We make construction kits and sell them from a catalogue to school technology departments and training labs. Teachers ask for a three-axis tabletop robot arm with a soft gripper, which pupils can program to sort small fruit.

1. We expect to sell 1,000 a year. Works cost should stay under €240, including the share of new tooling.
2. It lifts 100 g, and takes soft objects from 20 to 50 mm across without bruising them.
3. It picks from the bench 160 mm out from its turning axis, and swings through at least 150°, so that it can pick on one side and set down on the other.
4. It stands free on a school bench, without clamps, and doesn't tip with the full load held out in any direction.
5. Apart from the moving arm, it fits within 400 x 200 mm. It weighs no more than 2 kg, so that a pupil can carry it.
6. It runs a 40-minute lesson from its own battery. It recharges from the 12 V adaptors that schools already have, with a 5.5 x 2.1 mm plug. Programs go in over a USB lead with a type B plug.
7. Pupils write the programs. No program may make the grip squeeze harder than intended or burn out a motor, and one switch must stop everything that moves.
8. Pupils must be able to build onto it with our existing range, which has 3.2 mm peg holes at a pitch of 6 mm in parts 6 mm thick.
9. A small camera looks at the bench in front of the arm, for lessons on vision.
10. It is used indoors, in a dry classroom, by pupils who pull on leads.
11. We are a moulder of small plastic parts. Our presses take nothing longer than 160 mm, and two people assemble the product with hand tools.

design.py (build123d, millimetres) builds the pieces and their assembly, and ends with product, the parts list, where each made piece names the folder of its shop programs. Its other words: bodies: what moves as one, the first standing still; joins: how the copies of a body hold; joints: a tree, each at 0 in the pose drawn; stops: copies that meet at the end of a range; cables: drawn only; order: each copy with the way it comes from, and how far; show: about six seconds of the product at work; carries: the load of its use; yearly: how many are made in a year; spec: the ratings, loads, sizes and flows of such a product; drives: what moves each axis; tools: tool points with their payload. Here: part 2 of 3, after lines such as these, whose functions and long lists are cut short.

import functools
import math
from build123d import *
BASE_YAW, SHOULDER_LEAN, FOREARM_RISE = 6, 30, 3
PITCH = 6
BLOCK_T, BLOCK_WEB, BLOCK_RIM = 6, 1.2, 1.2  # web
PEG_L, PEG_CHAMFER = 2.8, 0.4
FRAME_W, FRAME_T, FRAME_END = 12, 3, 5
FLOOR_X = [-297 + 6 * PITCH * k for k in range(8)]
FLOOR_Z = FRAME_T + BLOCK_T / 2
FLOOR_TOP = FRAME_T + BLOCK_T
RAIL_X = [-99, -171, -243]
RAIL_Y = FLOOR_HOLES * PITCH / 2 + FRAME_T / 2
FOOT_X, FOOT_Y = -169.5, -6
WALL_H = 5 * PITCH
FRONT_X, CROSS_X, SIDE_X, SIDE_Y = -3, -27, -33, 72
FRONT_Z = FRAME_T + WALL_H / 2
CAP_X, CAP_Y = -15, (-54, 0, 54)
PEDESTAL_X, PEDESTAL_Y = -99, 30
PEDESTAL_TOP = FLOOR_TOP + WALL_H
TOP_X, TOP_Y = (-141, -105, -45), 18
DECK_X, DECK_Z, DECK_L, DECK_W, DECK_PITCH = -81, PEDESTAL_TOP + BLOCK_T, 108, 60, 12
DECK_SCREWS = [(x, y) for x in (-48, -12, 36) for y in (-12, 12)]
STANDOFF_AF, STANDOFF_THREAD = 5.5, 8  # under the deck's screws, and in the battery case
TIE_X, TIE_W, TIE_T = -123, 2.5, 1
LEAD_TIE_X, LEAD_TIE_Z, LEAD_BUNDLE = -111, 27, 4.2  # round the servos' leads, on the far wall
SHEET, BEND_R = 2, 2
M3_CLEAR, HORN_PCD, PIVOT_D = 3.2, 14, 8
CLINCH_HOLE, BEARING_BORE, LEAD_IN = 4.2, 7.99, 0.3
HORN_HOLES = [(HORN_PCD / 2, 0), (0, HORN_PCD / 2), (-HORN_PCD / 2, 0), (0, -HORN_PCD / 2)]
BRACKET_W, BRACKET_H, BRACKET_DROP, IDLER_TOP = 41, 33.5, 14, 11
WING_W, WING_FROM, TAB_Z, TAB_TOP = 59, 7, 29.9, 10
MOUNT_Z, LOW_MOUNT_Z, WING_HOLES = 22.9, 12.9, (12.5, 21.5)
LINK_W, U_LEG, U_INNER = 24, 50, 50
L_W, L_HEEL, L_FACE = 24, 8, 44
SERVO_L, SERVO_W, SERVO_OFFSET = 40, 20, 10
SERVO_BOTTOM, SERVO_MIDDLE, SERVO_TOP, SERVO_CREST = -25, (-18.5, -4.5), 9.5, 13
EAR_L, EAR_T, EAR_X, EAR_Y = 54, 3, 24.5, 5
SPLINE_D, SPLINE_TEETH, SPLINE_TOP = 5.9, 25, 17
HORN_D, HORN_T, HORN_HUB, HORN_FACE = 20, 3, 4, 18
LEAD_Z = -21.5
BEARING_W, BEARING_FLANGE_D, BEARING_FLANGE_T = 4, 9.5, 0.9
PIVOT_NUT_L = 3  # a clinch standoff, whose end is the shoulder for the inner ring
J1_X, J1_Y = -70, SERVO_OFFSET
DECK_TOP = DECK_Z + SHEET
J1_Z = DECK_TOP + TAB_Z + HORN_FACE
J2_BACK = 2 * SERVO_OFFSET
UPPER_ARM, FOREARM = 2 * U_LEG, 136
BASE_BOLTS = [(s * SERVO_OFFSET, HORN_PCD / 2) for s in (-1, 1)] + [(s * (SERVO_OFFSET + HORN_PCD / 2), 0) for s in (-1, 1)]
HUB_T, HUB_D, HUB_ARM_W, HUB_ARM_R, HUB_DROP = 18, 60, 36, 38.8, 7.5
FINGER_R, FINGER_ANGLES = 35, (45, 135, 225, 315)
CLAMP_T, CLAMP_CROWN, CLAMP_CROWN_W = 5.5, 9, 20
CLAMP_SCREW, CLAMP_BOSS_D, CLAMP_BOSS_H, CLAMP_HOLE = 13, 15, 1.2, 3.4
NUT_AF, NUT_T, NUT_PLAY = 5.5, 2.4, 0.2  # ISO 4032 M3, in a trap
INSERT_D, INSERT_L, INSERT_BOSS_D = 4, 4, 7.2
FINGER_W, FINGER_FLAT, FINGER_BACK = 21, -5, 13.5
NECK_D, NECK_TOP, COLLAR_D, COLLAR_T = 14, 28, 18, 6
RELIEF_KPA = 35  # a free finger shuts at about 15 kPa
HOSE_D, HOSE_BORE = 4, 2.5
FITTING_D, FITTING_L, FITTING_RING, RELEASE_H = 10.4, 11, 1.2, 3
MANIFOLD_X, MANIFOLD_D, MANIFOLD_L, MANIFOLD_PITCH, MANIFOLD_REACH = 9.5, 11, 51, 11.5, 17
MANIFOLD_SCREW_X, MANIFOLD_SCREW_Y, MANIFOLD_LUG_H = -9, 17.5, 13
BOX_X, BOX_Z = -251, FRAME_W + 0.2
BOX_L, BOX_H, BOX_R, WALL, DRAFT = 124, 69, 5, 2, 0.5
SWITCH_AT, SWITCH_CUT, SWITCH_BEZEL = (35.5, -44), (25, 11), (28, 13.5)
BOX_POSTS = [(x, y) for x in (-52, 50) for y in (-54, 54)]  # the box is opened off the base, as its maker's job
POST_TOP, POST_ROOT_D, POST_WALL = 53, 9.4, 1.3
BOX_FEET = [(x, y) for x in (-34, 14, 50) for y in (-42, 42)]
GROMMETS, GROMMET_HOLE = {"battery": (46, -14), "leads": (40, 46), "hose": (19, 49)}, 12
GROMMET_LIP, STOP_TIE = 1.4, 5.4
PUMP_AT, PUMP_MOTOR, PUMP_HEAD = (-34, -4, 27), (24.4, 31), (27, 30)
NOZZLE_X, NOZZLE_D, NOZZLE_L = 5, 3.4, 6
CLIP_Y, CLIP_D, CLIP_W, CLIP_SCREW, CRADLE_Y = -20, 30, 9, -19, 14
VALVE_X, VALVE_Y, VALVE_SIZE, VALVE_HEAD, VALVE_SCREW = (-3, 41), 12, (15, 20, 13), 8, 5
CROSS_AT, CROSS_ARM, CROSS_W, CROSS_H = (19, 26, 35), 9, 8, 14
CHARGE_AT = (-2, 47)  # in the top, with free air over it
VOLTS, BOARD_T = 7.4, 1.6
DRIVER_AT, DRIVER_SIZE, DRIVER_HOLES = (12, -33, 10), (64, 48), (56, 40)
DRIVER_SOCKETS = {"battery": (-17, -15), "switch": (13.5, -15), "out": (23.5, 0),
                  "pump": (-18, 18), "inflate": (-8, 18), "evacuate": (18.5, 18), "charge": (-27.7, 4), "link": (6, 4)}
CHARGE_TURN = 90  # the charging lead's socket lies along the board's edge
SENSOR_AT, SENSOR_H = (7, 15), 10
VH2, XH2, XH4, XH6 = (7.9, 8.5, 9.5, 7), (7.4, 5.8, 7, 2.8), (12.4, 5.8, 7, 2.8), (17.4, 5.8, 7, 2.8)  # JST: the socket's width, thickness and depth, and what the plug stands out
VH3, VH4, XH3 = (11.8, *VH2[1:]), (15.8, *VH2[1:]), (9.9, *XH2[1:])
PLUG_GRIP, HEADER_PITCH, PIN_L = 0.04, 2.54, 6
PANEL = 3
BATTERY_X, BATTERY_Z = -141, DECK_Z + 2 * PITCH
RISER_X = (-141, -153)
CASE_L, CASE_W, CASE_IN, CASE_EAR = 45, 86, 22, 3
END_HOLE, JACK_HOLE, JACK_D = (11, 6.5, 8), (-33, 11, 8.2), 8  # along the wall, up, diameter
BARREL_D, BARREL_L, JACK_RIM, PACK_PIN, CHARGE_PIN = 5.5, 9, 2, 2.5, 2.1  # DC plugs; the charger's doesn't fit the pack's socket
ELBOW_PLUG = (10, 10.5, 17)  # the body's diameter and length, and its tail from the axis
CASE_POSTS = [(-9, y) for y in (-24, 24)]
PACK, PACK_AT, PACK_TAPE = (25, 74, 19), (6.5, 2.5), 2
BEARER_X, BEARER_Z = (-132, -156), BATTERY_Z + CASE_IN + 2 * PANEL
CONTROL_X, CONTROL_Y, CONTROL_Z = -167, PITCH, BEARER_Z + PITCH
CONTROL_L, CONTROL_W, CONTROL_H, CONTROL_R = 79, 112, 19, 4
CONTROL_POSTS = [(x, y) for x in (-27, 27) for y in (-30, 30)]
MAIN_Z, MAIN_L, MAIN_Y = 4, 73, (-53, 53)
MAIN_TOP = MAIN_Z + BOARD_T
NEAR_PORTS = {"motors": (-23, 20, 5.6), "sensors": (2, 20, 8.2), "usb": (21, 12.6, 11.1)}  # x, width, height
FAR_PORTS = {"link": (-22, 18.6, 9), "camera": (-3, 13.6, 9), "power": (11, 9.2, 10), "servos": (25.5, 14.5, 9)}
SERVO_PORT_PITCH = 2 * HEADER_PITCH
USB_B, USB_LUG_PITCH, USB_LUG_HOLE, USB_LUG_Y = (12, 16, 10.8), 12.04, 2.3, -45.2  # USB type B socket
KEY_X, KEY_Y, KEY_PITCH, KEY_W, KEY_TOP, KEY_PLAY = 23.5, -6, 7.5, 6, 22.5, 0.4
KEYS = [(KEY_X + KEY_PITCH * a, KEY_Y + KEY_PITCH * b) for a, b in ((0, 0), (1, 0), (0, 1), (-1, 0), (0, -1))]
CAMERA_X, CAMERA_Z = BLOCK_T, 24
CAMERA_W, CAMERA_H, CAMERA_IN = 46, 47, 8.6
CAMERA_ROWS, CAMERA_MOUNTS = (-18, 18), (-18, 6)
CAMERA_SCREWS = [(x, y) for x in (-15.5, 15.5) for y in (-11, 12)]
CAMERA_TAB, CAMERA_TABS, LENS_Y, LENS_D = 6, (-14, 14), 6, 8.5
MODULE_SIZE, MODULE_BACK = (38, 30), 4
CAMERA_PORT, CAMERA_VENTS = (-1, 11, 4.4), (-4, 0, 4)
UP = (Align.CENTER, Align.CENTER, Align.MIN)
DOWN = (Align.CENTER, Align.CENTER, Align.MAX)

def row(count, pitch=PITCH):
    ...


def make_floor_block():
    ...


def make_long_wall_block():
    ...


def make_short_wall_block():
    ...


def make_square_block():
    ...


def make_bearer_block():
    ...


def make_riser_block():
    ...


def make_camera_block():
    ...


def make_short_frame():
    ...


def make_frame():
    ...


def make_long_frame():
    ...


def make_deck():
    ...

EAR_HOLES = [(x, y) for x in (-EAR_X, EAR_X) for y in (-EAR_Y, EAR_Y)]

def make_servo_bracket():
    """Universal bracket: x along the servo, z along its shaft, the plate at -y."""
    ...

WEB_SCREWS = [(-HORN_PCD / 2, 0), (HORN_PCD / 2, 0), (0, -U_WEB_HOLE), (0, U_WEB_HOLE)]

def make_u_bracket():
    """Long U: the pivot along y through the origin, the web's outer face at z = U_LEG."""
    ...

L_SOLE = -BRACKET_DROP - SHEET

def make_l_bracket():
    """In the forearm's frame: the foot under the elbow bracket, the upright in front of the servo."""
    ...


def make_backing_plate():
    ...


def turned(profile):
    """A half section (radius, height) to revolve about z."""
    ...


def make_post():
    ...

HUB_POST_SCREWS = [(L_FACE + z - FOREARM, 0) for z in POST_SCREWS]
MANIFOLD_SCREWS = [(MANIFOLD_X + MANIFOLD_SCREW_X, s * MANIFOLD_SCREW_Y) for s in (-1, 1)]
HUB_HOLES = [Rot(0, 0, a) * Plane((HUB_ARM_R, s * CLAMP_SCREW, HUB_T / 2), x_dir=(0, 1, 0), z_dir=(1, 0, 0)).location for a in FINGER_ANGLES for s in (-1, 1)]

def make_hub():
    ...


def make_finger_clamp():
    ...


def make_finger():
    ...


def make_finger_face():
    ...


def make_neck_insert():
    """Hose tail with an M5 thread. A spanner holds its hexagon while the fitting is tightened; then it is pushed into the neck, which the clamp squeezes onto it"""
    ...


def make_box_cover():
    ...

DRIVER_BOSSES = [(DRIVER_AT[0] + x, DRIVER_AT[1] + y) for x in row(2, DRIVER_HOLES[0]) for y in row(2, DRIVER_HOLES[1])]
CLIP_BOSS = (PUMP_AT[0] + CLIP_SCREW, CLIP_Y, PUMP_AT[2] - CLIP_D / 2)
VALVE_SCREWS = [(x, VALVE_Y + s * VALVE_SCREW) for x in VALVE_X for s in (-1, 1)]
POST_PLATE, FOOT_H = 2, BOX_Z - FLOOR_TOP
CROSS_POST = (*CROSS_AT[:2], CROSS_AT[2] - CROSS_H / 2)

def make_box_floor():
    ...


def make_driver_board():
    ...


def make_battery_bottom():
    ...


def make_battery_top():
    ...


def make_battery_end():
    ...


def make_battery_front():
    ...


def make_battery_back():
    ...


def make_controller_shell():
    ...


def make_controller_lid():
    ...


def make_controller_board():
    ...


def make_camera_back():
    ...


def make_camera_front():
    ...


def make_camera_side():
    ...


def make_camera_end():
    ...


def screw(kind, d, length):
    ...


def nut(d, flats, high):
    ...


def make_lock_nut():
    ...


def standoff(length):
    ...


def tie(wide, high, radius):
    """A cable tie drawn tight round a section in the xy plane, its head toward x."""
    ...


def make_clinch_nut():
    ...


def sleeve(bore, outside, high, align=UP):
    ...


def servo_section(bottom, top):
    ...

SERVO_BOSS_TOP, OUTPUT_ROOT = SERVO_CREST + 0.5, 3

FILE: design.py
def make_servo_gear_cover():
    with BuildPart() as cover:
        add(servo_section(SERVO_MIDDLE[1], SERVO_TOP))
        chamfer(cover.edges().group_by(Axis.Z)[-1], 0.6)
        with BuildSketch(), Locations((SERVO_OFFSET, 0)):
            RectangleRounded(EAR_L, SERVO_W - 1.5, 1.5)
            with Locations(EAR_HOLES):
                Circle(2, mode=Mode.SUBTRACT)
        extrude(amount=EAR_T)
        with BuildSketch(Plane.XZ), Locations((SERVO_OFFSET, EAR_T)):
            Trapezoid(EAR_L - 1, 2.5, 22, align=(Align.CENTER, Align.MIN))
        extrude(amount=0.75, both=True)
        with BuildSketch(Plane.XZ):
            Polygon((0, SERVO_TOP), (28, SERVO_TOP), (23, SERVO_CREST), (0, SERVO_CREST), align=None)
        extrude(amount=8.5, both=True)
        with Locations((0, 0, SERVO_TOP)):
            Cylinder(8.6, SERVO_CREST - SERVO_TOP, align=UP)
            Cylinder(6.5, SERVO_BOSS_TOP - SERVO_TOP, align=UP)
        with Locations((0, 0, OUTPUT_ROOT)):
            Cylinder(SPLINE_D / 2 + 0.05, SPLINE_TOP, align=UP, mode=Mode.SUBTRACT)
    return cover.part


def make_servo_middle():
    return servo_section(*SERVO_MIDDLE)


LEAD_OUT = SERVO_OFFSET - SERVO_L / 2 - 2.5


def make_servo_bottom():
    with BuildPart() as bottom:
        add(servo_section(SERVO_BOTTOM, SERVO_MIDDLE[0]))
        chamfer(bottom.edges().group_by(Axis.Z)[0], 0.8)
        with Locations((LEAD_OUT, 0, LEAD_Z)):
            Box(3, 6.5, 3.5, align=(Align.MIN, Align.CENTER, Align.CENTER))
    return bottom.part


def spline_section(z):
    with BuildSketch(Plane.XY.offset(z)) as section:
        turns = [(SPLINE_D / 2 - 0.3 * (k % 2), math.pi * k / SPLINE_TEETH) for k in range(2 * SPLINE_TEETH)]
        Polygon(*[(r * math.cos(a), r * math.sin(a)) for r, a in turns], align=None)
    return section.sketch


def make_servo_output():
    with BuildPart() as output:
        with Locations((0, 0, OUTPUT_ROOT)):
            Cylinder(SPLINE_D / 2, SERVO_BOSS_TOP - OUTPUT_ROOT, align=UP)
        extrude(spline_section(SERVO_BOSS_TOP), SPLINE_TOP - SERVO_BOSS_TOP)
        with Locations((0, 0, SPLINE_TOP)):
            Hole(1.5, 7)
    return output.part


def make_horn():
    with BuildPart() as horn:
        with Locations((0, 0, HORN_FACE)):
            Cylinder(HORN_D / 2, HORN_T, align=DOWN)
            Cylinder(4.5, HORN_HUB, align=DOWN)
            Hole(M3_CLEAR / 2)
            with Locations(HORN_HOLES):
                Hole(1.5)
        extrude(spline_section(SPLINE_TOP), -HORN_HUB, mode=Mode.SUBTRACT)
    return horn.part


def make_bearing_outer():
    top, bottom = BEARING_FLANGE_T, BEARING_FLANGE_T - BEARING_W
    with BuildPart() as ring:
        revolve(turned([(2.45, bottom + 0.3), (3.3, bottom + 0.3), (3.3, bottom), (PIVOT_D / 2 - 0.2, bottom), (PIVOT_D / 2, bottom + 0.2), (PIVOT_D / 2, 0), (BEARING_FLANGE_D / 2, 0),
                        (BEARING_FLANGE_D / 2, top), (3.3, top), (3.3, top - 0.3), (2.45, top - 0.3)]), Axis.Z)
    return ring.part


def make_bearing_inner():
    with BuildPart() as ring:
        with Locations((0, 0, BEARING_FLANGE_T)):
            add(sleeve(3, 4.8, BEARING_W, DOWN))
    return ring.part


# ---------------------------------------------------------------- bought: air
PORT_DEPTH, FITTING_THREAD, CROSS_THREAD = 9, 4, 5


def make_fitting():
    r, bore = FITTING_D / 2, HOSE_BORE / 2
    with BuildPart() as fitting:
        revolve(turned([(bore, -FITTING_THREAD), (2.5, -FITTING_THREAD), (2.5, 0), (3.8, 0), (r, 2.5), (r, FITTING_L - 2), (r - 0.3, FITTING_L),
                        (HOSE_D / 2, FITTING_L), (HOSE_D / 2, FITTING_L - PORT_DEPTH), (bore, FITTING_L - PORT_DEPTH)]), Axis.Z)
        with BuildSketch(Plane.XY.offset(FITTING_L - PORT_DEPTH)):  # socket for the key that tightens it
            RegularPolygon(bore + 0.02, 6, major_radius=False)
        extrude(amount=-FITTING_THREAD, mode=Mode.SUBTRACT)
    return fitting.part


def make_release_collar(long=10, wide=8):
    with BuildPart() as collar:
        Cylinder(3, RELEASE_H, align=UP)
        with BuildSketch(Plane.XY.offset(RELEASE_H)):
            Ellipse(long / 2, wide / 2)
        extrude(amount=-1.4)
        Cylinder(HOSE_D / 2, RELEASE_H, align=UP, mode=Mode.SUBTRACT)
    return collar.part


MANIFOLD_PORTS = [Plane((0, s * MANIFOLD_L / 2, MANIFOLD_D / 2), x_dir=(0, 0, 1), z_dir=(0, s, 0)) for s in (-1, 1)] + \
                 [Plane((-MANIFOLD_REACH, y, MANIFOLD_D / 2), x_dir=(0, 0, 1), z_dir=(-1, 0, 0)) for y in row(3, MANIFOLD_PITCH)]


def make_manifold():
    lugs = [(MANIFOLD_SCREW_X, y) for _, y in MANIFOLD_SCREWS]
    with BuildPart() as manifold:
        with Locations((0, 0, MANIFOLD_D / 2)):
            Cylinder(MANIFOLD_D / 2, MANIFOLD_L, rotation=(90, 0, 0))
        with Locations(MANIFOLD_PORTS[2:]):
            Cylinder(MANIFOLD_D / 2 - 0.3, MANIFOLD_REACH, align=DOWN)
        with Locations(lugs):
            Cylinder(3, MANIFOLD_LUG_H, align=UP)
        with Locations((MANIFOLD_SCREW_X / 2, 0, 0)):
            Box(-MANIFOLD_SCREW_X, 2 * MANIFOLD_SCREW_Y, MANIFOLD_D / 2, align=UP)
        with Locations(lugs):
            Cylinder(M3_CLEAR / 2, MANIFOLD_LUG_H, align=UP, mode=Mode.SUBTRACT)
        with Locations(MANIFOLD_PORTS):
            Cylinder(HOSE_D / 2, PORT_DEPTH, align=DOWN, mode=Mode.SUBTRACT)
        with Locations((0, 0, MANIFOLD_D / 2)):
            Cylinder(HOSE_BORE / 2, MANIFOLD_L, rotation=(90, 0, 0), mode=Mode.SUBTRACT)
        with Locations(MANIFOLD_PORTS[2:]):
            Cylinder(HOSE_BORE / 2, MANIFOLD_REACH, align=DOWN, mode=Mode.SUBTRACT)
    return manifold.part


def make_pump():
    """Along z, the motor behind the origin"""
    with BuildPart() as pump:
        Cylinder(PUMP_MOTOR[0] / 2, PUMP_MOTOR[1], align=DOWN)
        Cylinder(PUMP_HEAD[0] / 2, PUMP_HEAD[1], align=UP)
        with Locations([(x, 0, PUMP_HEAD[1]) for x in (-NOZZLE_X, NOZZLE_X)]):
            Cone(NOZZLE_D / 2, NOZZLE_D / 2 - 0.3, NOZZLE_L, align=UP)
            Cylinder(1, 2 * NOZZLE_L, mode=Mode.SUBTRACT)
        with Locations([(x, 0, -PUMP_MOTOR[1]) for x in (-8, 8)]):
            Box(0.5, 2, 3, align=DOWN)
    return pump.part


def make_pump_clip():
    """Rubber-lined P clip, in the pump's frame"""
    with BuildPart() as clip:
        with BuildSketch():
            Circle(CLIP_D / 2)
            with Locations((0, CLIP_D / 2)):
                Rectangle(4.5 - CLIP_SCREW, 2, align=Align.MAX)
            Circle(PUMP_MOTOR[0] / 2, mode=Mode.SUBTRACT)
        extrude(amount=CLIP_W / 2, both=True)
        with Locations((CLIP_SCREW, CLIP_D / 2, 0)):
            Cylinder(2.15, 6, rotation=(90, 0, 0), mode=Mode.SUBTRACT)
    return clip.part


VALVE_PORTS = {"common": Plane((0, VALVE_SIZE[1] / 2 + VALVE_HEAD, VALVE_SIZE[2] / 2), z_dir=(0, 1, 0)),
               "line": Plane((0, (VALVE_SIZE[1] + VALVE_HEAD) / 2, VALVE_SIZE[2] - 0.5), z_dir=(0, 0, 1)),
               "air": Plane((0, -VALVE_SIZE[1] / 2, VALVE_SIZE[2] / 2), z_dir=(0, -1, 0))}


def make_valve():
    """Three-way solenoid valve"""
    with BuildPart() as valve:
        Box(*VALVE_SIZE, align=UP)
        with Locations((0, (VALVE_SIZE[1] + VALVE_HEAD) / 2, VALVE_SIZE[2] / 2)):
            Box(12, VALVE_HEAD, VALVE_SIZE[2] - 1)
        with Locations(list(VALVE_PORTS.values())):
            Cone(NOZZLE_D / 2, NOZZLE_D / 2 - 0.3, NOZZLE_L, align=UP)
            Cylinder(0.8, 2 * NOZZLE_L + 0.5, mode=Mode.SUBTRACT)
        with Locations([(0, s * VALVE_SCREW) for s in (-1, 1)]):
            Cylinder(1, 4, align=UP, mode=Mode.SUBTRACT)
    return valve.part


def make_hose_cross():
    """Block with four barbs, a port for the relief valve on top and a screw hole below"""
    with BuildPart() as cross:
        Box(CROSS_W, CROSS_W, CROSS_H)
        for turn in ((90, 0, 0), (0, 90, 0)):
            Cylinder(1.6, 2 * CROSS_ARM, rotation=turn)
        for turn in ((90, 0, 0), (0, 90, 0)):
            Cylinder(0.9, 2 * CROSS_ARM, rotation=turn, mode=Mode.SUBTRACT)
        with Locations((0, 0, CROSS_H / 2)):
            CounterBoreHole(0.8, 2.5, CROSS_THREAD, CROSS_H / 2)
        with Locations((0, 0, -CROSS_H / 2)):
            Cylinder(1.5, CROSS_THREAD, align=UP, mode=Mode.SUBTRACT)
    return cross.part


def make_relief_valve():
    """Spring-loaded poppet that vents through its side"""
    with BuildPart() as valve:
        with BuildSketch():
            RegularPolygon(CROSS_W / 2, 6, major_radius=False)
        extrude(amount=4)
        Cylinder(3.5, 15, align=UP)
        Cylinder(2.5, FITTING_THREAD, align=DOWN)
        Cylinder(1, 2 * FITTING_THREAD, mode=Mode.SUBTRACT)
        with Locations((0, 0, 7)):
            Cylinder(1, CROSS_W, rotation=(90, 0, 0), mode=Mode.SUBTRACT)
    return valve.part


def make_pressure_sensor():
    with BuildPart() as sensor:
        Box(7, 7, 3.5, align=UP)
        Cylinder(1.6, SENSOR_H, align=UP)
        with Locations((0, 0, SENSOR_H)):
            Hole(0.6, SENSOR_H - 2)
    return sensor.part


def make_grommet():
    """Slit on one side, so that it goes round a lead after the plug has passed the hole; the slit is left out"""
    neck, lip = GROMMET_HOLE / 2, GROMMET_HOLE / 2 + 1.2
    with BuildPart() as grommet:
        revolve(turned([(3, GROMMET_LIP), (lip - 0.6, GROMMET_LIP), (lip, 0), (neck, 0), (neck, -WALL), (lip, -WALL), (lip - 0.6, -WALL - GROMMET_LIP), (3, -WALL - GROMMET_LIP)]), Axis.Z)
    return grommet.part


# ---------------------------------------------------------------- bought: electrics
ROCKER_L, ROCKER_W, ROCKER_TILT, SWITCH_DEPTH, SWITCH_TAB, SWITCH_PITCH = 20, 8.6, 12, 13, 5, 10


def make_switch():
    length, width = SWITCH_CUT
    with BuildPart() as switch:
        Box(*SWITCH_BEZEL, 2, align=UP)
        chamfer(switch.edges().group_by(Axis.Z)[-1], 0.5)
        Box(length - 0.2, width - 0.2, SWITCH_DEPTH, align=DOWN)
        with BuildSketch(Plane.XZ):  # barbs under the panel
            Polygon((-length / 2 - 0.4, -WALL), (-length / 2 + 0.2, -WALL - 5), (length / 2 - 0.2, -WALL - 5), (length / 2 + 0.4, -WALL), align=None)
        extrude(amount=2.5, both=True)
        with Locations([(x, 0, -SWITCH_DEPTH) for x in row(2, SWITCH_PITCH)]):
            Box(0.8, 4.8, SWITCH_TAB, align=DOWN)
        with Locations((0, 0, -2)):
            Box(ROCKER_L + 2, ROCKER_W + 0.4, 4, align=UP, mode=Mode.SUBTRACT)
        Cylinder(1.05, ROCKER_W + 1.6, rotation=(90, 0, 0), mode=Mode.SUBTRACT)
    return switch.part


def make_rocker():
    half, tilt = ROCKER_L / 2, math.radians(ROCKER_TILT)
    heel = (half * math.sin(tilt) - 2) / math.cos(tilt)
    with BuildPart() as rocker:
        with BuildSketch(Plane.XZ):
            with BuildLine():
                Polyline((half - 1, 5.5), (half, heel), (0, -1.8), (-half, heel), (1 - half, 5.5))
                ThreePointArc((1 - half, 5.5), (0, 4.6), (half - 1, 5.5))
            make_face()
        extrude(amount=ROCKER_W / 2, both=True)
        Cylinder(1, ROCKER_W + 1.4, rotation=(90, 0, 0))
    return rocker.part


JACK_THREAD, JACK_DEPTH = 8, 13


def jack(pin):
    bore, floor = BARREL_D / 2 + 0.1, JACK_RIM - BARREL_L
    with BuildPart() as part:
        revolve(turned([(0, -JACK_DEPTH), (3.25, -JACK_DEPTH), (3.25, -JACK_THREAD), (JACK_D / 2, -JACK_THREAD), (JACK_D / 2, 0), (5, 0), (5, JACK_RIM), (bore, JACK_RIM),
                        (bore, floor), (pin / 2, floor), (pin / 2, 0), (0, 0)]), Axis.Z)
    return part.part


def make_pack_plug():
    """Right-angle DC plug, in its socket's frame"""
    across, long, tail = ELBOW_PLUG
    with BuildPart() as part:
        with Locations((0, 0, JACK_RIM)):
            add(sleeve(PACK_PIN - PLUG_GRIP, BARREL_D, BARREL_L - 0.5, DOWN))
            Cylinder(across / 2, long, align=UP)
        chamfer(part.edges().group_by(Axis.Z)[-1], 1)
        with Locations(Plane((0, 0, JACK_RIM + long / 2), z_dir=(0, 1, 0))):
            Cone(4, 3, tail, align=UP)
    return part.part


def socket(size):
    """Shrouded JST header, the mouth toward z, with a slot for the plug's key; pins and latch are left out"""
    width, thick, depth, _ = size
    with BuildPart() as part:
        Box(width, thick, depth, align=UP)
        with Locations((0, 0, 1.5)):
            Box(width - 1.6, thick - 1.6, depth, align=UP, mode=Mode.SUBTRACT)
        with Locations((0, thick / 2, depth - 3)):
            Box(1.6, 2, 3, align=UP, mode=Mode.SUBTRACT)
    return part.part


def plug(size):
    width, thick, depth, out = size
    with BuildPart() as part:
        with Locations((0, 0, 1.5)):
            Box(width - 1.6 + PLUG_GRIP, thick - 1.6 + PLUG_GRIP, depth - 1.5 + out, align=UP)
        chamfer(part.edges().group_by(Axis.Z)[0], 0.4)
        with Locations((0, thick / 2 - 0.8, depth - 2.8)):
            Box(1.4, 1.4, 5, align=UP)
    return part.part


def pin_header(columns, rows):
    """Right-angle header at 2.54, the pins toward z."""
    with BuildPart() as header:
        Box(columns * HEADER_PITCH, rows * HEADER_PITCH, (rows + 1) * HEADER_PITCH, align=DOWN)
        with GridLocations(HEADER_PITCH, HEADER_PITCH, columns, rows):
            Box(0.64, 0.64, PIN_L, align=UP)
    return header.part


SERVO_PLUG_L = 14


def make_servo_plug():
    with BuildPart() as part:
        Box(HEADER_PITCH - 0.1, 3 * HEADER_PITCH, SERVO_PLUG_L, align=UP)
        chamfer(part.edges().filter_by(Axis.Z).group_by(Axis.X)[-1], 0.5)
        with GridLocations(0, HEADER_PITCH, 1, 3):
            Box(0.64 - PLUG_GRIP, 0.64 - PLUG_GRIP, PIN_L + 1, align=UP, mode=Mode.SUBTRACT)
    return part.part


def make_usb_socket():
    width, depth, high = USB_B
    with BuildPart() as usb:
        Box(width, high, depth, align=DOWN)
        with BuildSketch():
            Polygon((-4.25, -3.9), (4.25, -3.9), (4.25, 2.3), (2.7, 3.9), (-2.7, 3.9), (-4.25, 2.3), align=None)
            Rectangle(5.6, 3.2, mode=Mode.SUBTRACT)
        extrude(amount=-9, mode=Mode.SUBTRACT)
    return usb.part


KEY_BODY = 3.8


def make_key():
    """Tall tact switch with its square cap."""
    with BuildPart() as key:
        with BuildSketch(Plane.XY.offset(KEY_TOP - MAIN_TOP)):
            RectangleRounded(KEY_W, KEY_W, 0.8)
        extrude(amount=-7)
        chamfer(key.edges().group_by(Axis.Z)[-1], 0.5)
        Box(4.5, 4.5, KEY_BODY, align=UP)
        Cylinder(1.25, KEY_TOP - MAIN_TOP - 1, align=UP)
    return key.part


def make_battery():
    with BuildPart() as pack:
        with BuildSketch(Plane.XZ), Locations((0, PACK[2] / 2)):
            RectangleRounded(PACK[0], PACK[2], 4)
        extrude(amount=PACK[1] / 2, both=True)
        fillet(pack.edges().group_by(Axis.Y)[0] + pack.edges().group_by(Axis.Y)[-1], 1.5)
    return pack.part


def make_battery_tape():
    with BuildPart() as tape:
        Box(PACK[0], PACK[1] - 8, PACK_TAPE, align=UP)
    return tape.part


MODULE_Z = PANEL + MODULE_BACK
CAMERA_FRONT = PANEL + CAMERA_IN
CAMERA_PLUG = Plane((4 - MODULE_SIZE[0] / 2, CAMERA_PORT[0], MODULE_Z - 1.9), x_dir=(0, 1, 0), z_dir=(-1, 0, 0))


def make_camera_module():
    with BuildPart() as module:
        with BuildSketch(Plane.XY.offset(MODULE_Z)):
            with Locations((0, 0.5)):
                RectangleRounded(*MODULE_SIZE, 1.5)
            with Locations(CAMERA_SCREWS):
                Circle(1.1, mode=Mode.SUBTRACT)
        extrude(amount=BOARD_T)
        with Locations((0, LENS_Y, MODULE_Z + BOARD_T)):
            Box(10, 10, 2.6, align=UP)
            Cylinder(LENS_D / 2, 6.4, align=UP)
            with Locations((0, 0, 6.4)):
                Cone(1, 2.2, 0.8, align=DOWN, mode=Mode.SUBTRACT)
        with Locations((11, -3, MODULE_Z + BOARD_T), (-10, -1, MODULE_Z + BOARD_T)):
            Box(8, 6, 1.2, align=UP)
        with Locations(CAMERA_PLUG):
            Box(10, 3.8, 6, align=(Align.CENTER, Align.CENTER, Align.CENTER))
            Box(8.6, 2.6, 3, align=UP, mode=Mode.SUBTRACT)
    return module.part


def make_camera_plug():
    with BuildPart() as part:
        Box(8.6 + PLUG_GRIP, 2.6 + PLUG_GRIP, 8, align=UP)
    return part.part


# ---------------------------------------------------------------- places
def place(origin, x=(1, 0, 0), z=(0, 0, 1)):
    return Plane(origin, x_dir=x, z_dir=z).location


FLIP, QUARTER, ON_EDGE = Rot(180, 0, 0), Rot(0, 0, 90), Rot(90, 0, 0)
DECK = Pos(DECK_X, 0, DECK_Z)
TIE_LOOP = (BLOCK_T, (PITCH - TIE_T) / 2 + PEG_L, 0.05)
PEDESTAL_END = PEDESTAL_X - 23 * PITCH / 2
TIES = [place((TIE_X, -PEDESTAL_Y, PEDESTAL_TOP + PEG_L - TIE_LOOP[1] / 2), (0, 1, 0), (1, 0, 0)),
        place((PEDESTAL_END - PEG_L + TIE_LOOP[1] / 2, -PEDESTAL_Y, PEDESTAL_TOP - PITCH / 2), (0, 1, 0))]
LEAD_LOOP = (BLOCK_T + LEAD_BUNDLE, PITCH - TIE_T, 0.05)
LEAD_TIE = place((LEAD_TIE_X, PEDESTAL_Y + LEAD_BUNDLE / 2, LEAD_TIE_Z), (0, 1, 0), (1, 0, 0))
TURRET = Pos(J1_X, J1_Y, J1_Z) * Rot(0, 0, BASE_YAW)
UPPER = TURRET * Pos(-J2_BACK, 0, BRACKET_DROP) * Rot(0, SHOULDER_LEAN, 0)
FORE = UPPER * Pos(0, 0, UPPER_ARM) * Rot(0, -SHOULDER_LEAN - FOREARM_RISE, 0)
BRACKETS = [place((J1_X, 0, DECK_TOP), (0, 1, 0)),
            TURRET * place((-SERVO_OFFSET, MOUNT_Z, BRACKET_DROP), (1, 0, 0), (0, -1, 0)),
            FORE * place((SERVO_OFFSET, -MOUNT_Z, 0), (-1, 0, 0), (0, 1, 0))]
SERVOS = [b * Rot(0, 0, turn) * Pos(-SERVO_OFFSET, 0, TAB_Z) for b, turn in zip(BRACKETS, (180, 0, 180))]
OUTPUTS = [s * Rot(0, 0, turn) for s, turn in zip(SERVOS, (BASE_YAW, -SHOULDER_LEAN, SHOULDER_LEAN + FOREARM_RISE))]
IDLERS = [s * Pos(0, 0, -TAB_Z) * FLIP for s in SERVOS[1:]]
BEARING_SEAT = PIVOT_NUT_L - SHEET + BEARING_W - BEARING_FLANGE_T
POST = FORE * place((L_FACE, 0, 0), (0, 1, 0), (1, 0, 0))
HUB = FORE * Pos(FOREARM, 0, -HUB_DROP)
ARMS = [HUB * Rot(0, 0, a) for a in FINGER_ANGLES]
FINGERS = [a * Pos(FINGER_R, 0, 0) for a in ARMS]
FITTINGS = [f * Pos(0, 0, NECK_TOP) for f in FINGERS]
MANIFOLD = HUB * Pos(MANIFOLD_X, 0, HUB_T)
CLAMP_AXES = [HUB * hole for hole in HUB_HOLES]
BOX = Pos(BOX_X, 0, BOX_Z)
SWITCH = BOX * Pos(*SWITCH_AT, BOX_H)
PUMP = BOX * place(PUMP_AT, (1, 0, 0), (0, 1, 0))
VALVES = [BOX * Pos(x, VALVE_Y, WALL) for x in VALVE_X]
DRIVER = BOX * Pos(*DRIVER_AT)
ON_DRIVER = {name: DRIVER * Pos(x, y, BOARD_T) * Rot(0, 0, CHARGE_TURN * (name == "charge")) for name, (x, y) in DRIVER_SOCKETS.items()}
SMALL_PLACES = [ON_DRIVER[k] for k in ("pump", "inflate", "evacuate")]
CROSS = BOX * Pos(*CROSS_AT)
CHARGE_JACK = BOX * Pos(*CHARGE_AT, BOX_H)
SENSOR = DRIVER * Pos(*SENSOR_AT, BOARD_T)
BATTERY = Pos(BATTERY_X, 0, BATTERY_Z)
CASE_MIDDLE = PANEL + CASE_IN / 2
PACK_PLACE = BATTERY * Pos(*PACK_AT, PANEL + PACK_TAPE)
PACK_SOCKET = BATTERY * place((-CASE_L / 2, JACK_HOLE[0], PANEL + JACK_HOLE[1]), (0, 0, 1), (-1, 0, 0))
CONTROL = Pos(CONTROL_X, CONTROL_Y, CONTROL_Z)
CAMERA = place((CAMERA_X, 0, CAMERA_Z), (0, 1, 0), (1, 0, 0))


def near_port(name, y, high):
    return CONTROL * place((NEAR_PORTS[name][0], y, MAIN_TOP + high / 2), (1, 0, 0), (0, -1, 0))


def far_port(name, depth, high):
    return CONTROL * place((FAR_PORTS[name][0], MAIN_Y[1] - depth, MAIN_TOP + high / 2), (-1, 0, 0), (0, 1, 0))


ON_CONTROL = {name: far_port(name, size[2], size[1]) for name, size in (("link", XH6), ("camera", XH4), ("power", VH2))}
SERVO_PORTS = [far_port("servos", PIN_L, 3 * HEADER_PITCH) * Pos(x, 0, 0) for x in row(3, SERVO_PORT_PITCH)]
L_SCREWS = [FORE * Pos(J2_BACK + x, y, 0) for x, y in HORN_HOLES]

if __name__ == "__main__":
    floor_block, long_wall, short_wall, square = make_floor_block(), make_long_wall_block(), make_short_wall_block(), make_square_block()
    bearer, riser, camera_block = make_bearer_block(), make_riser_block(), make_camera_block()
    short_frame, red_frame = make_short_frame(), make_frame()
    bracket, u_bracket, gear_cover, middle, bottom = make_servo_bracket(), make_u_bracket(), make_servo_gear_cover(), make_servo_middle(), make_servo_bottom()
    output, horn, outer_ring, inner_ring = make_servo_output(), make_horn(), make_bearing_outer(), make_bearing_inner()
    finger, finger_face, neck_insert, clamp = make_finger(), make_finger_face(), make_neck_insert(), make_finger_clamp()
    fitting, fitting_ring, fitting_collar, manifold_collar = make_fitting(), sleeve(HOSE_D, FITTING_D - 0.6, FITTING_RING), make_release_collar(), make_release_collar(11, 10)
    m3_nut, m2_nut, jack_nut, insert = nut(3, NUT_AF, NUT_T), nut(2, 4, 1.6), nut(JACK_D, 13, 4), sleeve(3, INSERT_D, INSERT_L, DOWN)
    pivot_nut, servo_header = sleeve(3, CLINCH_HOLE, PIVOT_NUT_L), pin_header(1, 3)
    clinch_nut, valve, grommet, key, servo_plug = make_clinch_nut(), make_valve(), make_grommet(), make_key(), make_servo_plug()
    lock_nut, deck_standoff, case_standoff, cable_tie, stop_tie = make_lock_nut(), standoff(WALL_H), standoff(CASE_IN), tie(*TIE_LOOP), tie(STOP_TIE, STOP_TIE, STOP_TIE / 2 - 0.1)
    battery_end, camera_side, camera_end = make_battery_end(), make_camera_side(), make_camera_end()
    rear_spacer, front_spacer = sleeve(2.2, 4, MODULE_BACK), sleeve(2.2, 4, CAMERA_IN - MODULE_BACK - BOARD_T)
    power_socket, power_plug, small_socket, small_plug, link_socket, link_plug = socket(VH2), plug(VH2), socket(XH2), plug(XH2), socket(XH6), plug(XH6)
    assembly = Compound(children=[
        *[Pos(x, 0, FLOOR_Z) * QUARTER * floor_block for x in FLOOR_X],  # Floor block
        *[Pos(x, s * RAIL_Y, FLOOR_Z) * ON_EDGE * red_frame for s in (-1, 1) for x in RAIL_X],  # Frame
        *[Pos(SIDE_X, s * SIDE_Y, FRAME_T / 2) * red_frame for s in (-1, 1)],  # Frame
        Pos(FOOT_X, FOOT_Y, FLOOR_Z) * QUARTER * ON_EDGE * red_frame,  # Frame-9
        *[Pos(FLOOR_X[0], s * RAIL_Y, FLOOR_Z) * ON_EDGE * short_frame for s in (-1, 1)],  # Short frame
        Pos(FRONT_X, 0, FRAME_T / 2) * QUARTER * make_long_frame(),  # Long frame-1
        *[Pos(PEDESTAL_X, s * PEDESTAL_Y, FLOOR_TOP + WALL_H / 2) * ON_EDGE * long_wall for s in (-1, 1)],  # Long wall block
        *[Pos(x, 0, FRONT_Z) * QUARTER * ON_EDGE * long_wall for x in (CROSS_X, FRONT_X)],  # Long wall block
        *[Pos(SIDE_X, s * SIDE_Y, FRONT_Z) * ON_EDGE * short_wall for s in (-1, 1)],  # Short wall block
        *[Pos(CAP_X, y, FRAME_T + WALL_H + BLOCK_T / 2) * QUARTER * square for y in CAP_Y],  # Cap block
        *[Pos(x, s * TOP_Y, PEDESTAL_TOP + BLOCK_T / 2) * QUARTER * square for x in TOP_X for s in (-1, 1)],  # Square block
        DECK * make_deck(),  # Deck-1
        *[DECK * Pos(x, y, SHEET) * screw("ISO7045", 3, 12) for x, y in DECK_SCREWS],  # Deck screw
        *[Pos(DECK_X + x, y, FLOOR_TOP) * deck_standoff for x, y in DECK_SCREWS],  # Deck standoff
        *[Pos(DECK_X + x, y, FRAME_T) * FLIP * screw("ISO7045", 3, 10) for x, y in DECK_SCREWS],  # Floor screw
        *[p * cable_tie for p in TIES],  # Cable tie
        LEAD_TIE * tie(*LEAD_LOOP),  # Lead tie-1
        *[b * bracket for b in BRACKETS],  # Servo bracket
        *[BRACKETS[0] * Pos(u, v, SHEET) * screw("ISO7380", 3, 10) for u, v in BASE_BOLTS],  # Base screw
        *[BRACKETS[0] * Pos(u, v, -SHEET) * FLIP * lock_nut for u, v in BASE_BOLTS],  # Base nut
        *[s * gear_cover for s in SERVOS],  # Servo gear cover

        *[s * middle for s in SERVOS[:2]],  # Servo middle
        SERVOS[2] * middle,  # Elbow servo middle-1
        *[s * bottom for s in SERVOS],  # Servo bottom
        *[o * output for o in OUTPUTS],  # Servo output
        *[o * horn for o in OUTPUTS],  # Horn
        *[o * Pos(0, 0, HORN_FACE) * screw("ISO7380", 3, 6) for o in OUTPUTS],  # Spline screw
        *[OUTPUTS[0] * Pos(x, y, HORN_FACE + SHEET) * screw("ISO7380", 3, 5) for x, y in HORN_HOLES],  # Turret screw
        *[o * Pos(x, y, HORN_FACE + SHEET) * screw("ISO7045", 3, 5) for o in OUTPUTS[1:] for x, y in HORN_HOLES],  # Horn screw
        *[b * Pos(x, y, TAB_Z + EAR_T) * screw("ISO7045", 3, 8) for b in BRACKETS for x, y in EAR_HOLES],  # Ear screw
        *[b * Pos(x, y, TAB_Z - SHEET) * FLIP * clinch_nut for b in BRACKETS for x, y in EAR_HOLES],  # Ear nut
        UPPER * u_bracket,  # U bracket-1
        UPPER * Pos(0, 0, UPPER_ARM) * FLIP * u_bracket,  # U bracket-2
        *[UPPER * Pos(x, y, U_LEG + SHEET) * screw("ISO7380", 3, 8) for x, y in WEB_SCREWS],  # Web screw
        *[UPPER * Pos(x, y, U_LEG - SHEET) * FLIP * m3_nut for x, y in WEB_SCREWS],  # Web nut
        *[i * Pos(0, 0, BEARING_SEAT) * outer_ring for i in IDLERS],  # Bearing outer ring
        *[i * Pos(0, 0, BEARING_SEAT) * inner_ring for i in IDLERS],  # Bearing inner ring
        *[i * Pos(0, 0, BEARING_SEAT + BEARING_FLANGE_T) * screw("ISO7380", 3, 8) for i in IDLERS],  # Pivot screw
        *[i * Pos(0, 0, -SHEET) * pivot_nut for i in IDLERS],  # Pivot nut
        FORE * make_l_bracket(),  # L bracket-1
        FORE * Pos(0, 0, L_SOLE - SHEET) * make_backing_plate(),  # Backing plate-1
        *[p * Pos(0, 0, SHEET - BRACKET_DROP) * screw("ISO7380", 3, 10) for p in L_SCREWS],  # Forearm screw
        *[p * Pos(0, 0, L_SOLE - SHEET) * FLIP * m3_nut for p in L_SCREWS],  # Forearm nut
        POST * make_post(),  # Post-1
        *[POST * Pos(x, y, -SHEET) * FLIP * screw("ISO7380", 3, 5) for x, y in HORN_HOLES],  # Flange screw
        HUB * make_hub(),  # Hub-1
        *[HUB * Pos(x, y, HUB_T) * screw("ISO7380", 3, 12) for x, y in HUB_POST_SCREWS],  # Hub screw
        *[c * Pos(0, 0, -WALL - 0.1) * FLIP * QUARTER * m3_nut for c in CLAMP_AXES],  # Clamp nut
        *[HUB * Pos(x, y, HUB_T) * insert for x, y in MANIFOLD_SCREWS],  # Insert
        *[a * Pos(HUB_ARM_R, 0, 0) * clamp for a in ARMS],  # Finger clamp
        *[c * Pos(0, 0, CLAMP_T + CLAMP_BOSS_H) * screw("ISO4762", 3, 12) for c in CLAMP_AXES],  # Clamp screw
        *[f * finger for f in FINGERS],  # Finger
        *[f * place((FINGER_FLAT, 0, 0), (0, 1, 0), (1, 0, 0)) * finger_face for f in FINGERS],  # Finger face
        *[f * QUARTER * neck_insert for f in FITTINGS],  # Neck insert
        *[f * fitting for f in FITTINGS],  # Fitting
        *[f * Pos(0, 0, FITTING_L) * fitting_ring for f in FITTINGS],  # Fitting ring
        *[f * Pos(0, 0, FITTING_L + FITTING_RING) * Rot(0, 0, -a) * fitting_collar for f, a in zip(FITTINGS, FINGER_ANGLES)],  # Fitting collar
        MANIFOLD * make_manifold(),  # Manifold-1
        *[MANIFOLD * p.location * manifold_collar for p in MANIFOLD_PORTS],  # Manifold collar
        *[HUB * Pos(x, y, HUB_T + MANIFOLD_LUG_H) * screw("ISO4762", 3, 20) for x, y in MANIFOLD_SCREWS],  # Manifold screw
        BOX * make_box_floor(),  # Box floor-1
        BOX * make_box_cover(),  # Box cover-1
        *[BOX * Pos(x, y, POST_TOP - POST_PLATE) * FLIP * screw("ISO4762", 3, 6) for x, y in BOX_POSTS],  # Cover screw
        *[BOX * Pos(x, y, POST_TOP) * FLIP * insert for x, y in BOX_POSTS],  # Cover insert
        *[BOX * Pos(x, y, -FOOT_H - BLOCK_T) * FLIP * screw("TAPPING", 2.9, 13) for x, y in BOX_FEET],  # Foot screw
        SWITCH * make_switch(),  # Switch-1
        SWITCH * Rot(0, ROCKER_TILT, 0) * make_rocker(),  # Rocker-1
        *[BOX * Pos(x, y, BOX_H) * grommet for x, y in GROMMETS.values()],  # Grommet
        *[BOX * Pos(*GROMMETS[k], BOX_H - WALL - GROMMET_LIP - TIE_W / 2) * stop_tie for k in ("battery", "leads")],  # Stop tie
        BOX * Pos(*GROMMETS["hose"], BOX_H - WALL - GROMMET_LIP - TIE_W / 2) * tie(HOSE_D, HOSE_D, HOSE_D / 2 - 0.1),  # Hose tie-1
        CHARGE_JACK * jack(CHARGE_PIN - 0.1),  # Charging jack-1
        CHARGE_JACK * Pos(0, 0, -WALL) * FLIP * jack_nut,  # Jack nut-1
        PUMP * make_pump(),  # Pump-1
        PUMP * Pos(0, 0, CLIP_Y - PUMP_AT[1]) * make_pump_clip(),  # Pump clip-1
        BOX * Pos(*CLIP_BOSS) * Pos(0, 0, 2) * screw("TAPPING", 2.9, 9.5),  # Clip screw-1
        *[v * valve for v in VALVES],  # Valve
        *[BOX * Pos(x, y, 0) * FLIP * screw("ISO7045", 2, 5) for x, y in VALVE_SCREWS],  # Valve screw
        CROSS * make_hose_cross(),  # Hose cross-1
        BOX * Pos(*CROSS_POST) * Pos(0, 0, -POST_PLATE) * FLIP * screw("ISO4762", 3, 6),  # Cross screw-1
        CROSS * Pos(0, 0, CROSS_H / 2) * make_relief_valve(),  # Relief valve-1
        DRIVER * make_driver_board(),  # Driver board-1
        *[BOX * Pos(x, y, DRIVER_AT[2] + BOARD_T) * screw("TAPPING", 2.9, 9.5) for x, y in DRIVER_BOSSES],  # Board screw
        SENSOR * make_pressure_sensor(),  # Pressure sensor-1
        *[p * power_socket for p in (ON_DRIVER["battery"], ON_CONTROL["power"])],  # Power socket
        *[p * power_plug for p in (ON_DRIVER["battery"], ON_CONTROL["power"])],  # Power plug
        ON_DRIVER["out"] * socket(VH3),  # Three-way power socket-1
        ON_DRIVER["out"] * plug(VH3),  # Three-way power plug-1
        ON_DRIVER["switch"] * socket(VH4),  # Four-way power socket-1
        ON_DRIVER["switch"] * plug(VH4),  # Four-way power plug-1
        ON_DRIVER["charge"] * socket(XH3),  # Three-way small socket-1
        ON_DRIVER["charge"] * plug(XH3),  # Three-way small plug-1
        *[p * small_socket for p in SMALL_PLACES],  # Small socket
        *[p * small_plug for p in SMALL_PLACES],  # Small plug
        *[p * link_socket for p in (ON_DRIVER["link"], ON_CONTROL["link"])],  # Link socket
        *[p * link_plug for p in (ON_DRIVER["link"], ON_CONTROL["link"])],  # Link plug
        place((RISER_X[0], 0, DECK_Z + PITCH), (0, 1, 0), (1, 0, 0)) * riser,  # Riser block-1
        place((RISER_X[1], 0, DECK_Z + PITCH), (0, 1, 0), (1, 0, 0)) * riser,  # Rear riser block-1
        BATTERY * make_battery_bottom(),  # Battery bottom-1
        BATTERY * Pos(0, 0, PANEL + CASE_IN) * make_battery_top(),  # Battery top-1
        *[BATTERY * Pos(0, y, CASE_MIDDLE) * ON_EDGE * battery_end for y in (PANEL - CASE_W / 2, CASE_W / 2)],  # Battery end
        BATTERY * place((CASE_L / 2 - PANEL, 0, CASE_MIDDLE), (0, 1, 0), (1, 0, 0)) * make_battery_front(),  # Battery front-1
        BATTERY * place((-CASE_L / 2, 0, CASE_MIDDLE), (0, 1, 0), (1, 0, 0)) * make_battery_back(),  # Battery back-1
        *[BATTERY * Pos(x, y, PANEL) * case_standoff for x, y in CASE_POSTS],  # Case standoff
        *[BATTERY * Pos(x, y, 0) * end * screw("ISO7045", 3, 10) for end in (FLIP, Pos(0, 0, CASE_IN + 2 * PANEL)) for x, y in CASE_POSTS],  # Case screw
        PACK_SOCKET * jack(PACK_PIN),  # Pack socket-1
        PACK_SOCKET * Pos(0, 0, -PANEL) * FLIP * jack_nut,  # Jack nut-2
        PACK_SOCKET * make_pack_plug(),  # Pack plug-1
        PACK_PLACE * Pos(0, 0, -PACK_TAPE) * make_battery_tape(),  # Battery tape-1
        PACK_PLACE * make_battery(),  # Battery-1
        *[place((x, 0, BEARER_Z + PITCH / 2), (0, 1, 0), (1, 0, 0)) * bearer for x in BEARER_X],  # Bearer block
        CONTROL * make_controller_shell(),  # Controller shell-1
        CONTROL * make_controller_lid(),  # Controller lid-1
        CONTROL * Pos(0, 0, MAIN_Z) * make_controller_board(),  # Controller board-1
        *[CONTROL * Pos(x, y, 0) * FLIP * screw("TAPPING", 2.2, 13) for x, y in CONTROL_POSTS],  # Controller screw
        *[CONTROL * Pos(x, y, MAIN_TOP) * key for x, y in KEYS],  # Key
        near_port("usb", 0.5 - CONTROL_W / 2, USB_B[2]) * make_usb_socket(),  # USB socket-1
        near_port("motors", MAIN_Y[0] + PIN_L - 2, 2 * HEADER_PITCH) * pin_header(7, 2),  # Two-row header-1
        near_port("sensors", MAIN_Y[0] + PIN_L - 2, 3 * HEADER_PITCH) * pin_header(7, 3),  # Three-row header-1
        *[p * servo_header for p in SERVO_PORTS],  # Servo header
        *[p * servo_plug for p in SERVO_PORTS],  # Servo plug
        ON_CONTROL["camera"] * socket(XH4),  # Camera socket-1
        ON_CONTROL["camera"] * plug(XH4),  # Camera lead plug-1
        CAMERA * Pos(0, CAMERA_MOUNTS[0], -BLOCK_T / 2) * ON_EDGE * camera_block,  # Camera block-1
        CAMERA * Pos(0, CAMERA_MOUNTS[1], -BLOCK_T / 2) * ON_EDGE * camera_block,  # Upper camera block-1
        CAMERA * make_camera_back(),  # Camera back-1
        CAMERA * Pos(0, 0, CAMERA_FRONT) * make_camera_front(),  # Camera front-1
        *[CAMERA * place((x, 0, PANEL + CAMERA_IN / 2), (0, 1, 0), (1, 0, 0)) * camera_side for x in (-CAMERA_W / 2, CAMERA_W / 2 - PANEL)],  # Camera side
        *[CAMERA * Pos(0, y, PANEL + CAMERA_IN / 2) * ON_EDGE * camera_end for y in (PANEL - CAMERA_H / 2, CAMERA_H / 2)],  # Camera end
        CAMERA * make_camera_module(),  # Camera module-1
        CAMERA * CAMERA_PLUG.location * make_camera_plug(),  # Camera plug-1
        *[CAMERA * Pos(x, y, PANEL) * rear_spacer for x, y in CAMERA_SCREWS],  # Rear spacer
        *[CAMERA * Pos(x, y, MODULE_Z + BOARD_T) * front_spacer for x, y in CAMERA_SCREWS],  # Front spacer
        *[CAMERA * Pos(x, y, CAMERA_FRONT + PANEL) * screw("ISO7045", 2, 18) for x, y in CAMERA_SCREWS],  # Camera screw
        *[CAMERA * Pos(x, y, 0) * FLIP * m2_nut for x, y in CAMERA_SCREWS],  # Camera nut
    ])


# ---------------------------------------------------------------- product
def at(frame, x=0, y=0, z=0):
    return [round(v, 3) for v in (frame * Pos(x, y, z)).position]


def way(frame, x=0, y=0, z=0):
    return [round(v, 5) for v in (frame * Pos(x, y, z)).position - frame.position]


def copies(name, first, last=None):
    return [f"{name}-{k}" for k in (range(1, first + 1) if last is None else range(first, last + 1))]


def made(folder, material, finish, **more):
    return {"folder": folder, "material": material, "finish": finish, **more}


def bought(name, finish, material, grams, **more):
    return {"bought": name, "finish": finish, "material": material, "grams": grams, **more}


def tapped(d, pitch, start, end, male=False):
    return {"male": male, "d": d, "pitch": pitch, "from": list(start), "to": list(end)}


def both_ends(length):
    return [tapped(3, 0.5, (0, 0, 0), (0, 0, STANDOFF_THREAD)), tapped(3, 0.5, (0, 0, length), (0, 0, length - STANDOFF_THREAD))]


def put(names, direction=(0, 0, 1), travel=20):
    return {"put": [names] if isinstance(names, str) else names, "from": list(direction), "travel": travel}


BLACK, RED, ORANGE, BLUE, WHITE = "#17171a plastic", "#e8301e plastic", "#ff7a08 plastic", "#0a6cdc plastic", "#ecebe4 plastic"
ANODISED, SILICONE, BLACK_STEEL = "#1b1b1d anodised", "#dededc plastic", "blackened steel"
SHEET_METAL = "aluminium 5052-H32"
SERVO = "digital servo 40 x 20, 7.4 V (two-cell grade, rated 6 to 8.4 V), 3 A stalled, 1.89 N m, metal gears, two bearings, with 25T horn"
BEARING = "flanged ball bearing F693ZZ 3 x 8 x 4"
FITTING, MANIFOLD_NAME = "straight push-in fitting 4 mm, M5, with hexagon socket", "five-way push-in manifold PK-4"
SWITCH_NAME = "rocker switch 16 A, snap-in"

pieces = {
    "Floor block": made("floor_block", "ABS", BLACK),
    "Long wall block": made("long_wall_block", "ABS", BLACK),
    "Short wall block": made("short_wall_block", "ABS", BLACK),
    "Square block": made("square_block", "ABS", BLACK),
    "Cap block": made("square_block", "ABS", "#ff5a0a plastic"),
    "Bearer block": made("bearer_block", "ABS", ORANGE),
    "Riser block": made("riser_block", "ABS", "#12329a plastic"),
    "Camera block": made("camera_block", "ABS", "#12329a plastic"),
    "Rear riser block": made("riser_block", "ABS", BLACK),
    "Upper camera block": made("camera_block", "ABS", BLACK),
    "Short frame": made("short_frame", "ABS", RED),
    "Frame": made("frame", "ABS", RED),
    "Long frame": made("long_frame", "ABS", RED),
    "Deck": made("deck", SHEET_METAL, "aluminium"),
    "Servo bracket": made("servo_bracket", SHEET_METAL, ANODISED),
    "U bracket": made("u_bracket", SHEET_METAL, ANODISED),
    "L bracket": made("l_bracket", SHEET_METAL, ANODISED),
    "Backing plate": made("backing_plate", SHEET_METAL, ANODISED),
    "Post": made("post", "aluminium 6061-T6", "polished aluminium"),
    "Hub": made("hub", "ABS", BLACK),
    "Finger clamp": made("finger_clamp", "ABS", BLUE),
    "Finger": made("finger", "silicone", SILICONE, flexible=True),
    "Finger face": made("finger_face", "silicone", SILICONE),
    "Neck insert": made("neck_insert", "aluminium 6061-T6", "aluminium"),
    "Box floor": made("box_floor", "ABS", BLACK),
    "Box cover": made("box_cover", "ABS", "#222224 plastic"),
    "Driver board": made("driver_board", "FR4", "green"),
    "Battery bottom": made("battery_bottom", "acrylic", "clear"),
    "Battery top": made("battery_top", "acrylic", "clear"),
    "Battery end": made("battery_end", "acrylic", "clear"),
    "Battery front": made("battery_front", "acrylic", "clear"),
    "Battery back": made("battery_back", "acrylic", "clear"),
    "Controller shell": made("controller_shell", "ABS", ORANGE),
    "Controller lid": made("controller_lid", "PC", "clear"),
    "Controller board": made("controller_board", "FR4", "black"),
    "Camera back": made("camera_back", "acrylic", "clear"),
    "Camera front": made("camera_front", "acrylic", "clear"),
    "Camera side": made("camera_side", "acrylic", "clear"),
    "Camera end": made("camera_end", "acrylic", "clear"),
    "Servo gear cover": bought(SERVO, BLACK, "PA6-GF30", 23),
    "Servo middle": bought(SERVO, "#e0301c paint", "aluminium 6061-T6", 29),
    "Elbow servo middle": bought(SERVO, ANODISED, "aluminium 6061-T6", 29),
    "Servo bottom": bought(SERVO, BLACK, "PA6-GF30", 7),
    "Servo output": bought(SERVO, "brass", "brass C360", 3, threads=[tapped(3, 0.5, (0, 0, SPLINE_TOP), (0, 0, SPLINE_TOP - 7))]),
    "Horn": bought("servo horn 25T, 20 mm disc", "aluminium", "aluminium 6061-T6", 3, threads=[tapped(3, 0.5, (x, y, HORN_FACE), (x, y, HORN_FACE - HORN_T)) for x, y in HORN_HOLES]),
    "Bearing outer ring": bought(BEARING, "steel", "bearing steel 100Cr6", 0.7),
    "Bearing inner ring": bought(BEARING, "steel", "bearing steel 100Cr6", 0.3),
    "Fitting": bought(FITTING, BLACK, "PBT-GF30", 2.5, threads=[tapped(5, 0.8, (0, 0, 0), (0, 0, -FITTING_THREAD), True)]),
    "Fitting ring": bought(FITTING, "chrome", "brass C360", 0.5),
    "Fitting collar": bought(FITTING, BLUE, "acetal (POM)", 0.2),
    "Manifold": bought(MANIFOLD_NAME, BLACK, "PBT-GF30", 14),
    "Manifold collar": bought(MANIFOLD_NAME, BLUE, "acetal (POM)", 0.2),
    "Pump": bought("diaphragm air pump 370, 7.4 V 3 W, -60 to +120 kPa, 2.5 l/min", "steel", "steel DC01", 62),
    "Pump clip": bought("rubber-lined P clip DIN 3016, 24 x 9", "black rubber", "steel DC01", 9),
    "Valve": bought("three-way solenoid air valve 0520, 7.4 V 1.5 W, to 47 kPa", "zinc steel", "steel DC01", 16,
                    threads=[tapped(2, 0.4, (0, s * VALVE_SCREW, 0), (0, s * VALVE_SCREW, 4)) for s in (-1, 1)]),
    "Hose cross": bought("cross block with four barbs 2.5 mm and an M5 port", "brass", "brass C360", 6,
                         threads=[tapped(d, pitch, (0, 0, s * CROSS_H / 2), (0, 0, s * (CROSS_H / 2 - CROSS_THREAD))) for d, pitch, s in ((5, 0.8, 1), (3, 0.5, -1))]),
    "Relief valve": bought(f"miniature relief valve M5, opens at {RELIEF_KPA} kPa, passes 3 l/min at 40 kPa", "brass", "brass C360", 4,
                           threads=[tapped(5, 0.8, (0, 0, 0), (0, 0, -FITTING_THREAD), True)]),
    "Pressure sensor": bought("pressure sensor XGZP6859D, -100 to +200 kPa, 5 V", BLACK, "PPS-GF40", 0.4),
    "Grommet": bought("slit rubber grommet 12 x 6 for 2 mm panels", "black rubber", "rubber", 0.6),
    "Switch": bought(SWITCH_NAME, BLACK, "PA6", 5),
    "Rocker": bought(SWITCH_NAME, "#e8391c plastic", "PC", 1),
    "Charging jack": {"bought": "JACK 5.5x2.1"},
    "Jack nut": {"bought": "ISO4035 M8x1"},
    "Pack socket": bought("high-current DC panel socket 5.5 x 2.5, 10 A", "black plastic", "brass C360", 3, threads=[tapped(JACK_D, 1, (0, 0, 0), (0, 0, -JACK_THREAD), True)]),
    "Pack plug": bought("right-angle DC plug 5.5 x 2.5, 10 A, moulded on its lead", "black plastic", "PVC", 4),
    "Battery": bought("lithium-polymer battery pack 7.4 V 1700 mAh, 15 A, with protection circuit: balancer, thermistor and cut-off at 12 A", "#1560d0 plastic", "PVC", 88),
    "Battery tape": bought("self-adhesive hook-and-loop tape 25 x 66", WHITE, "PA6", 1),
    "Camera module": bought("vision camera module 38 x 30, 5 V 220 mA, serial", "#2a2c2e plastic", "FR4", 9),
    "Camera plug": bought("four-pin plug of the camera module", WHITE, "PA6", 0.3),
    "Rear spacer": bought("nylon spacer 2.2 x 4 x 4", WHITE, "PA6", 0.05),
    "Front spacer": bought("nylon spacer 2.2 x 4 x 3", WHITE, "PA6", 0.05),
    "Key": bought("tact switch 4.5 x 4.5 with tall square cap", BLACK, "PA6", 0.5),
    "USB socket": bought("USB type B socket", "chrome", "brass C260", 3.5),
    "Two-row header": bought("right-angle pin header 2 x 7, 2.54", BLACK, "PBT-GF30", 1.2),
    "Three-row header": bought("right-angle pin header 3 x 7, 2.54", BLACK, "PBT-GF30", 2),
    "Servo header": bought("right-angle pin header 3 x 1, 2.54, 3 A a pin", BLACK, "PBT-GF30", 0.3),
    "Servo plug": bought("servo plug JR 3-pin, 3 A", BLACK, "PA6", 0.5),
    "Power socket": bought("socket JST VH 2-pin, 10 A", WHITE, "PA6", 0.8),
    "Power plug": bought("plug JST VH 2-pin, 10 A", WHITE, "PA6", 0.9),
    "Three-way power socket": bought("socket JST VH 3-pin, 10 A", WHITE, "PA6", 1.2),
    "Three-way power plug": bought("plug JST VH 3-pin, 10 A", WHITE, "PA6", 1.1),
    "Four-way power socket": bought("socket JST VH 4-pin, 10 A", WHITE, "PA6", 1.6),
    "Four-way power plug": bought("plug JST VH 4-pin, 10 A", WHITE, "PA6", 1.3),
    "Three-way small socket": bought("socket JST XH 3-pin, 3 A", WHITE, "PA6", 0.4),
    "Three-way small plug": bought("plug JST XH 3-pin, 3 A", WHITE, "PA6", 0.4),
    "Small socket": bought("socket JST XH 2-pin, 3 A", WHITE, "PA6", 0.3),
    "Small plug": bought("plug JST XH 2-pin, 3 A", WHITE, "PA6", 0.3),
    "Link socket": bought("socket JST XH 6-pin", WHITE, "PA6", 0.7),
    "Link plug": bought("plug JST XH 6-pin", WHITE, "PA6", 0.8),
    "Camera socket": bought("socket JST XH 4-pin", WHITE, "PA6", 0.5),
    "Camera lead plug": bought("plug JST XH 4-pin", WHITE, "PA6", 0.5),
    **{name: {"bought": "INSERT M3x4"} for name in ("Insert", "Cover insert")},
    "Camera nut": {"bought": "ISO4032 M2"},
    "Clamp nut": {"bought": "ISO4032 M3"},
    "Deck standoff": bought("aluminium hexagon standoff M3 x 30, female", ANODISED, "aluminium 6061-T6", 1.8, threads=both_ends(WALL_H)),
    "Case standoff": bought("nylon hexagon standoff M3 x 22, female", WHITE, "PA6", 0.5, threads=both_ends(CASE_IN)),
    **{name: bought("cable tie 2.5 x 100, cut off", WHITE, "PA6", 0.1) for name in ("Cable tie", "Lead tie", "Stop tie", "Hose tie")},
    "Base nut": {"bought": "ISO10511 M3", "finish": BLACK_STEEL},
    **{name: {"bought": "ISO4032 M3", "finish": BLACK_STEEL} for name in ("Web nut", "Forearm nut")},
    "Ear nut": {"bought": "CLINCH M3", "finish": BLACK_STEEL},
    "Pivot nut": {"bought": "STANDOFF M3x3", "finish": BLACK_STEEL},
    **{name: {"bought": size, "finish": BLACK_STEEL} for name, size in {
        "Base screw": "ISO7380 M3x10", "Turret screw": "ISO7380 M3x5", "Horn screw": "ISO7045 M3x5", "Ear screw": "ISO7045 M3x8", "Web screw": "ISO7380 M3x8",
        "Pivot screw": "ISO7380 M3x8", "Forearm screw": "ISO7380 M3x10", "Flange screw": "ISO7380 M3x5", "Hub screw": "ISO7380 M3x12"}.items()},
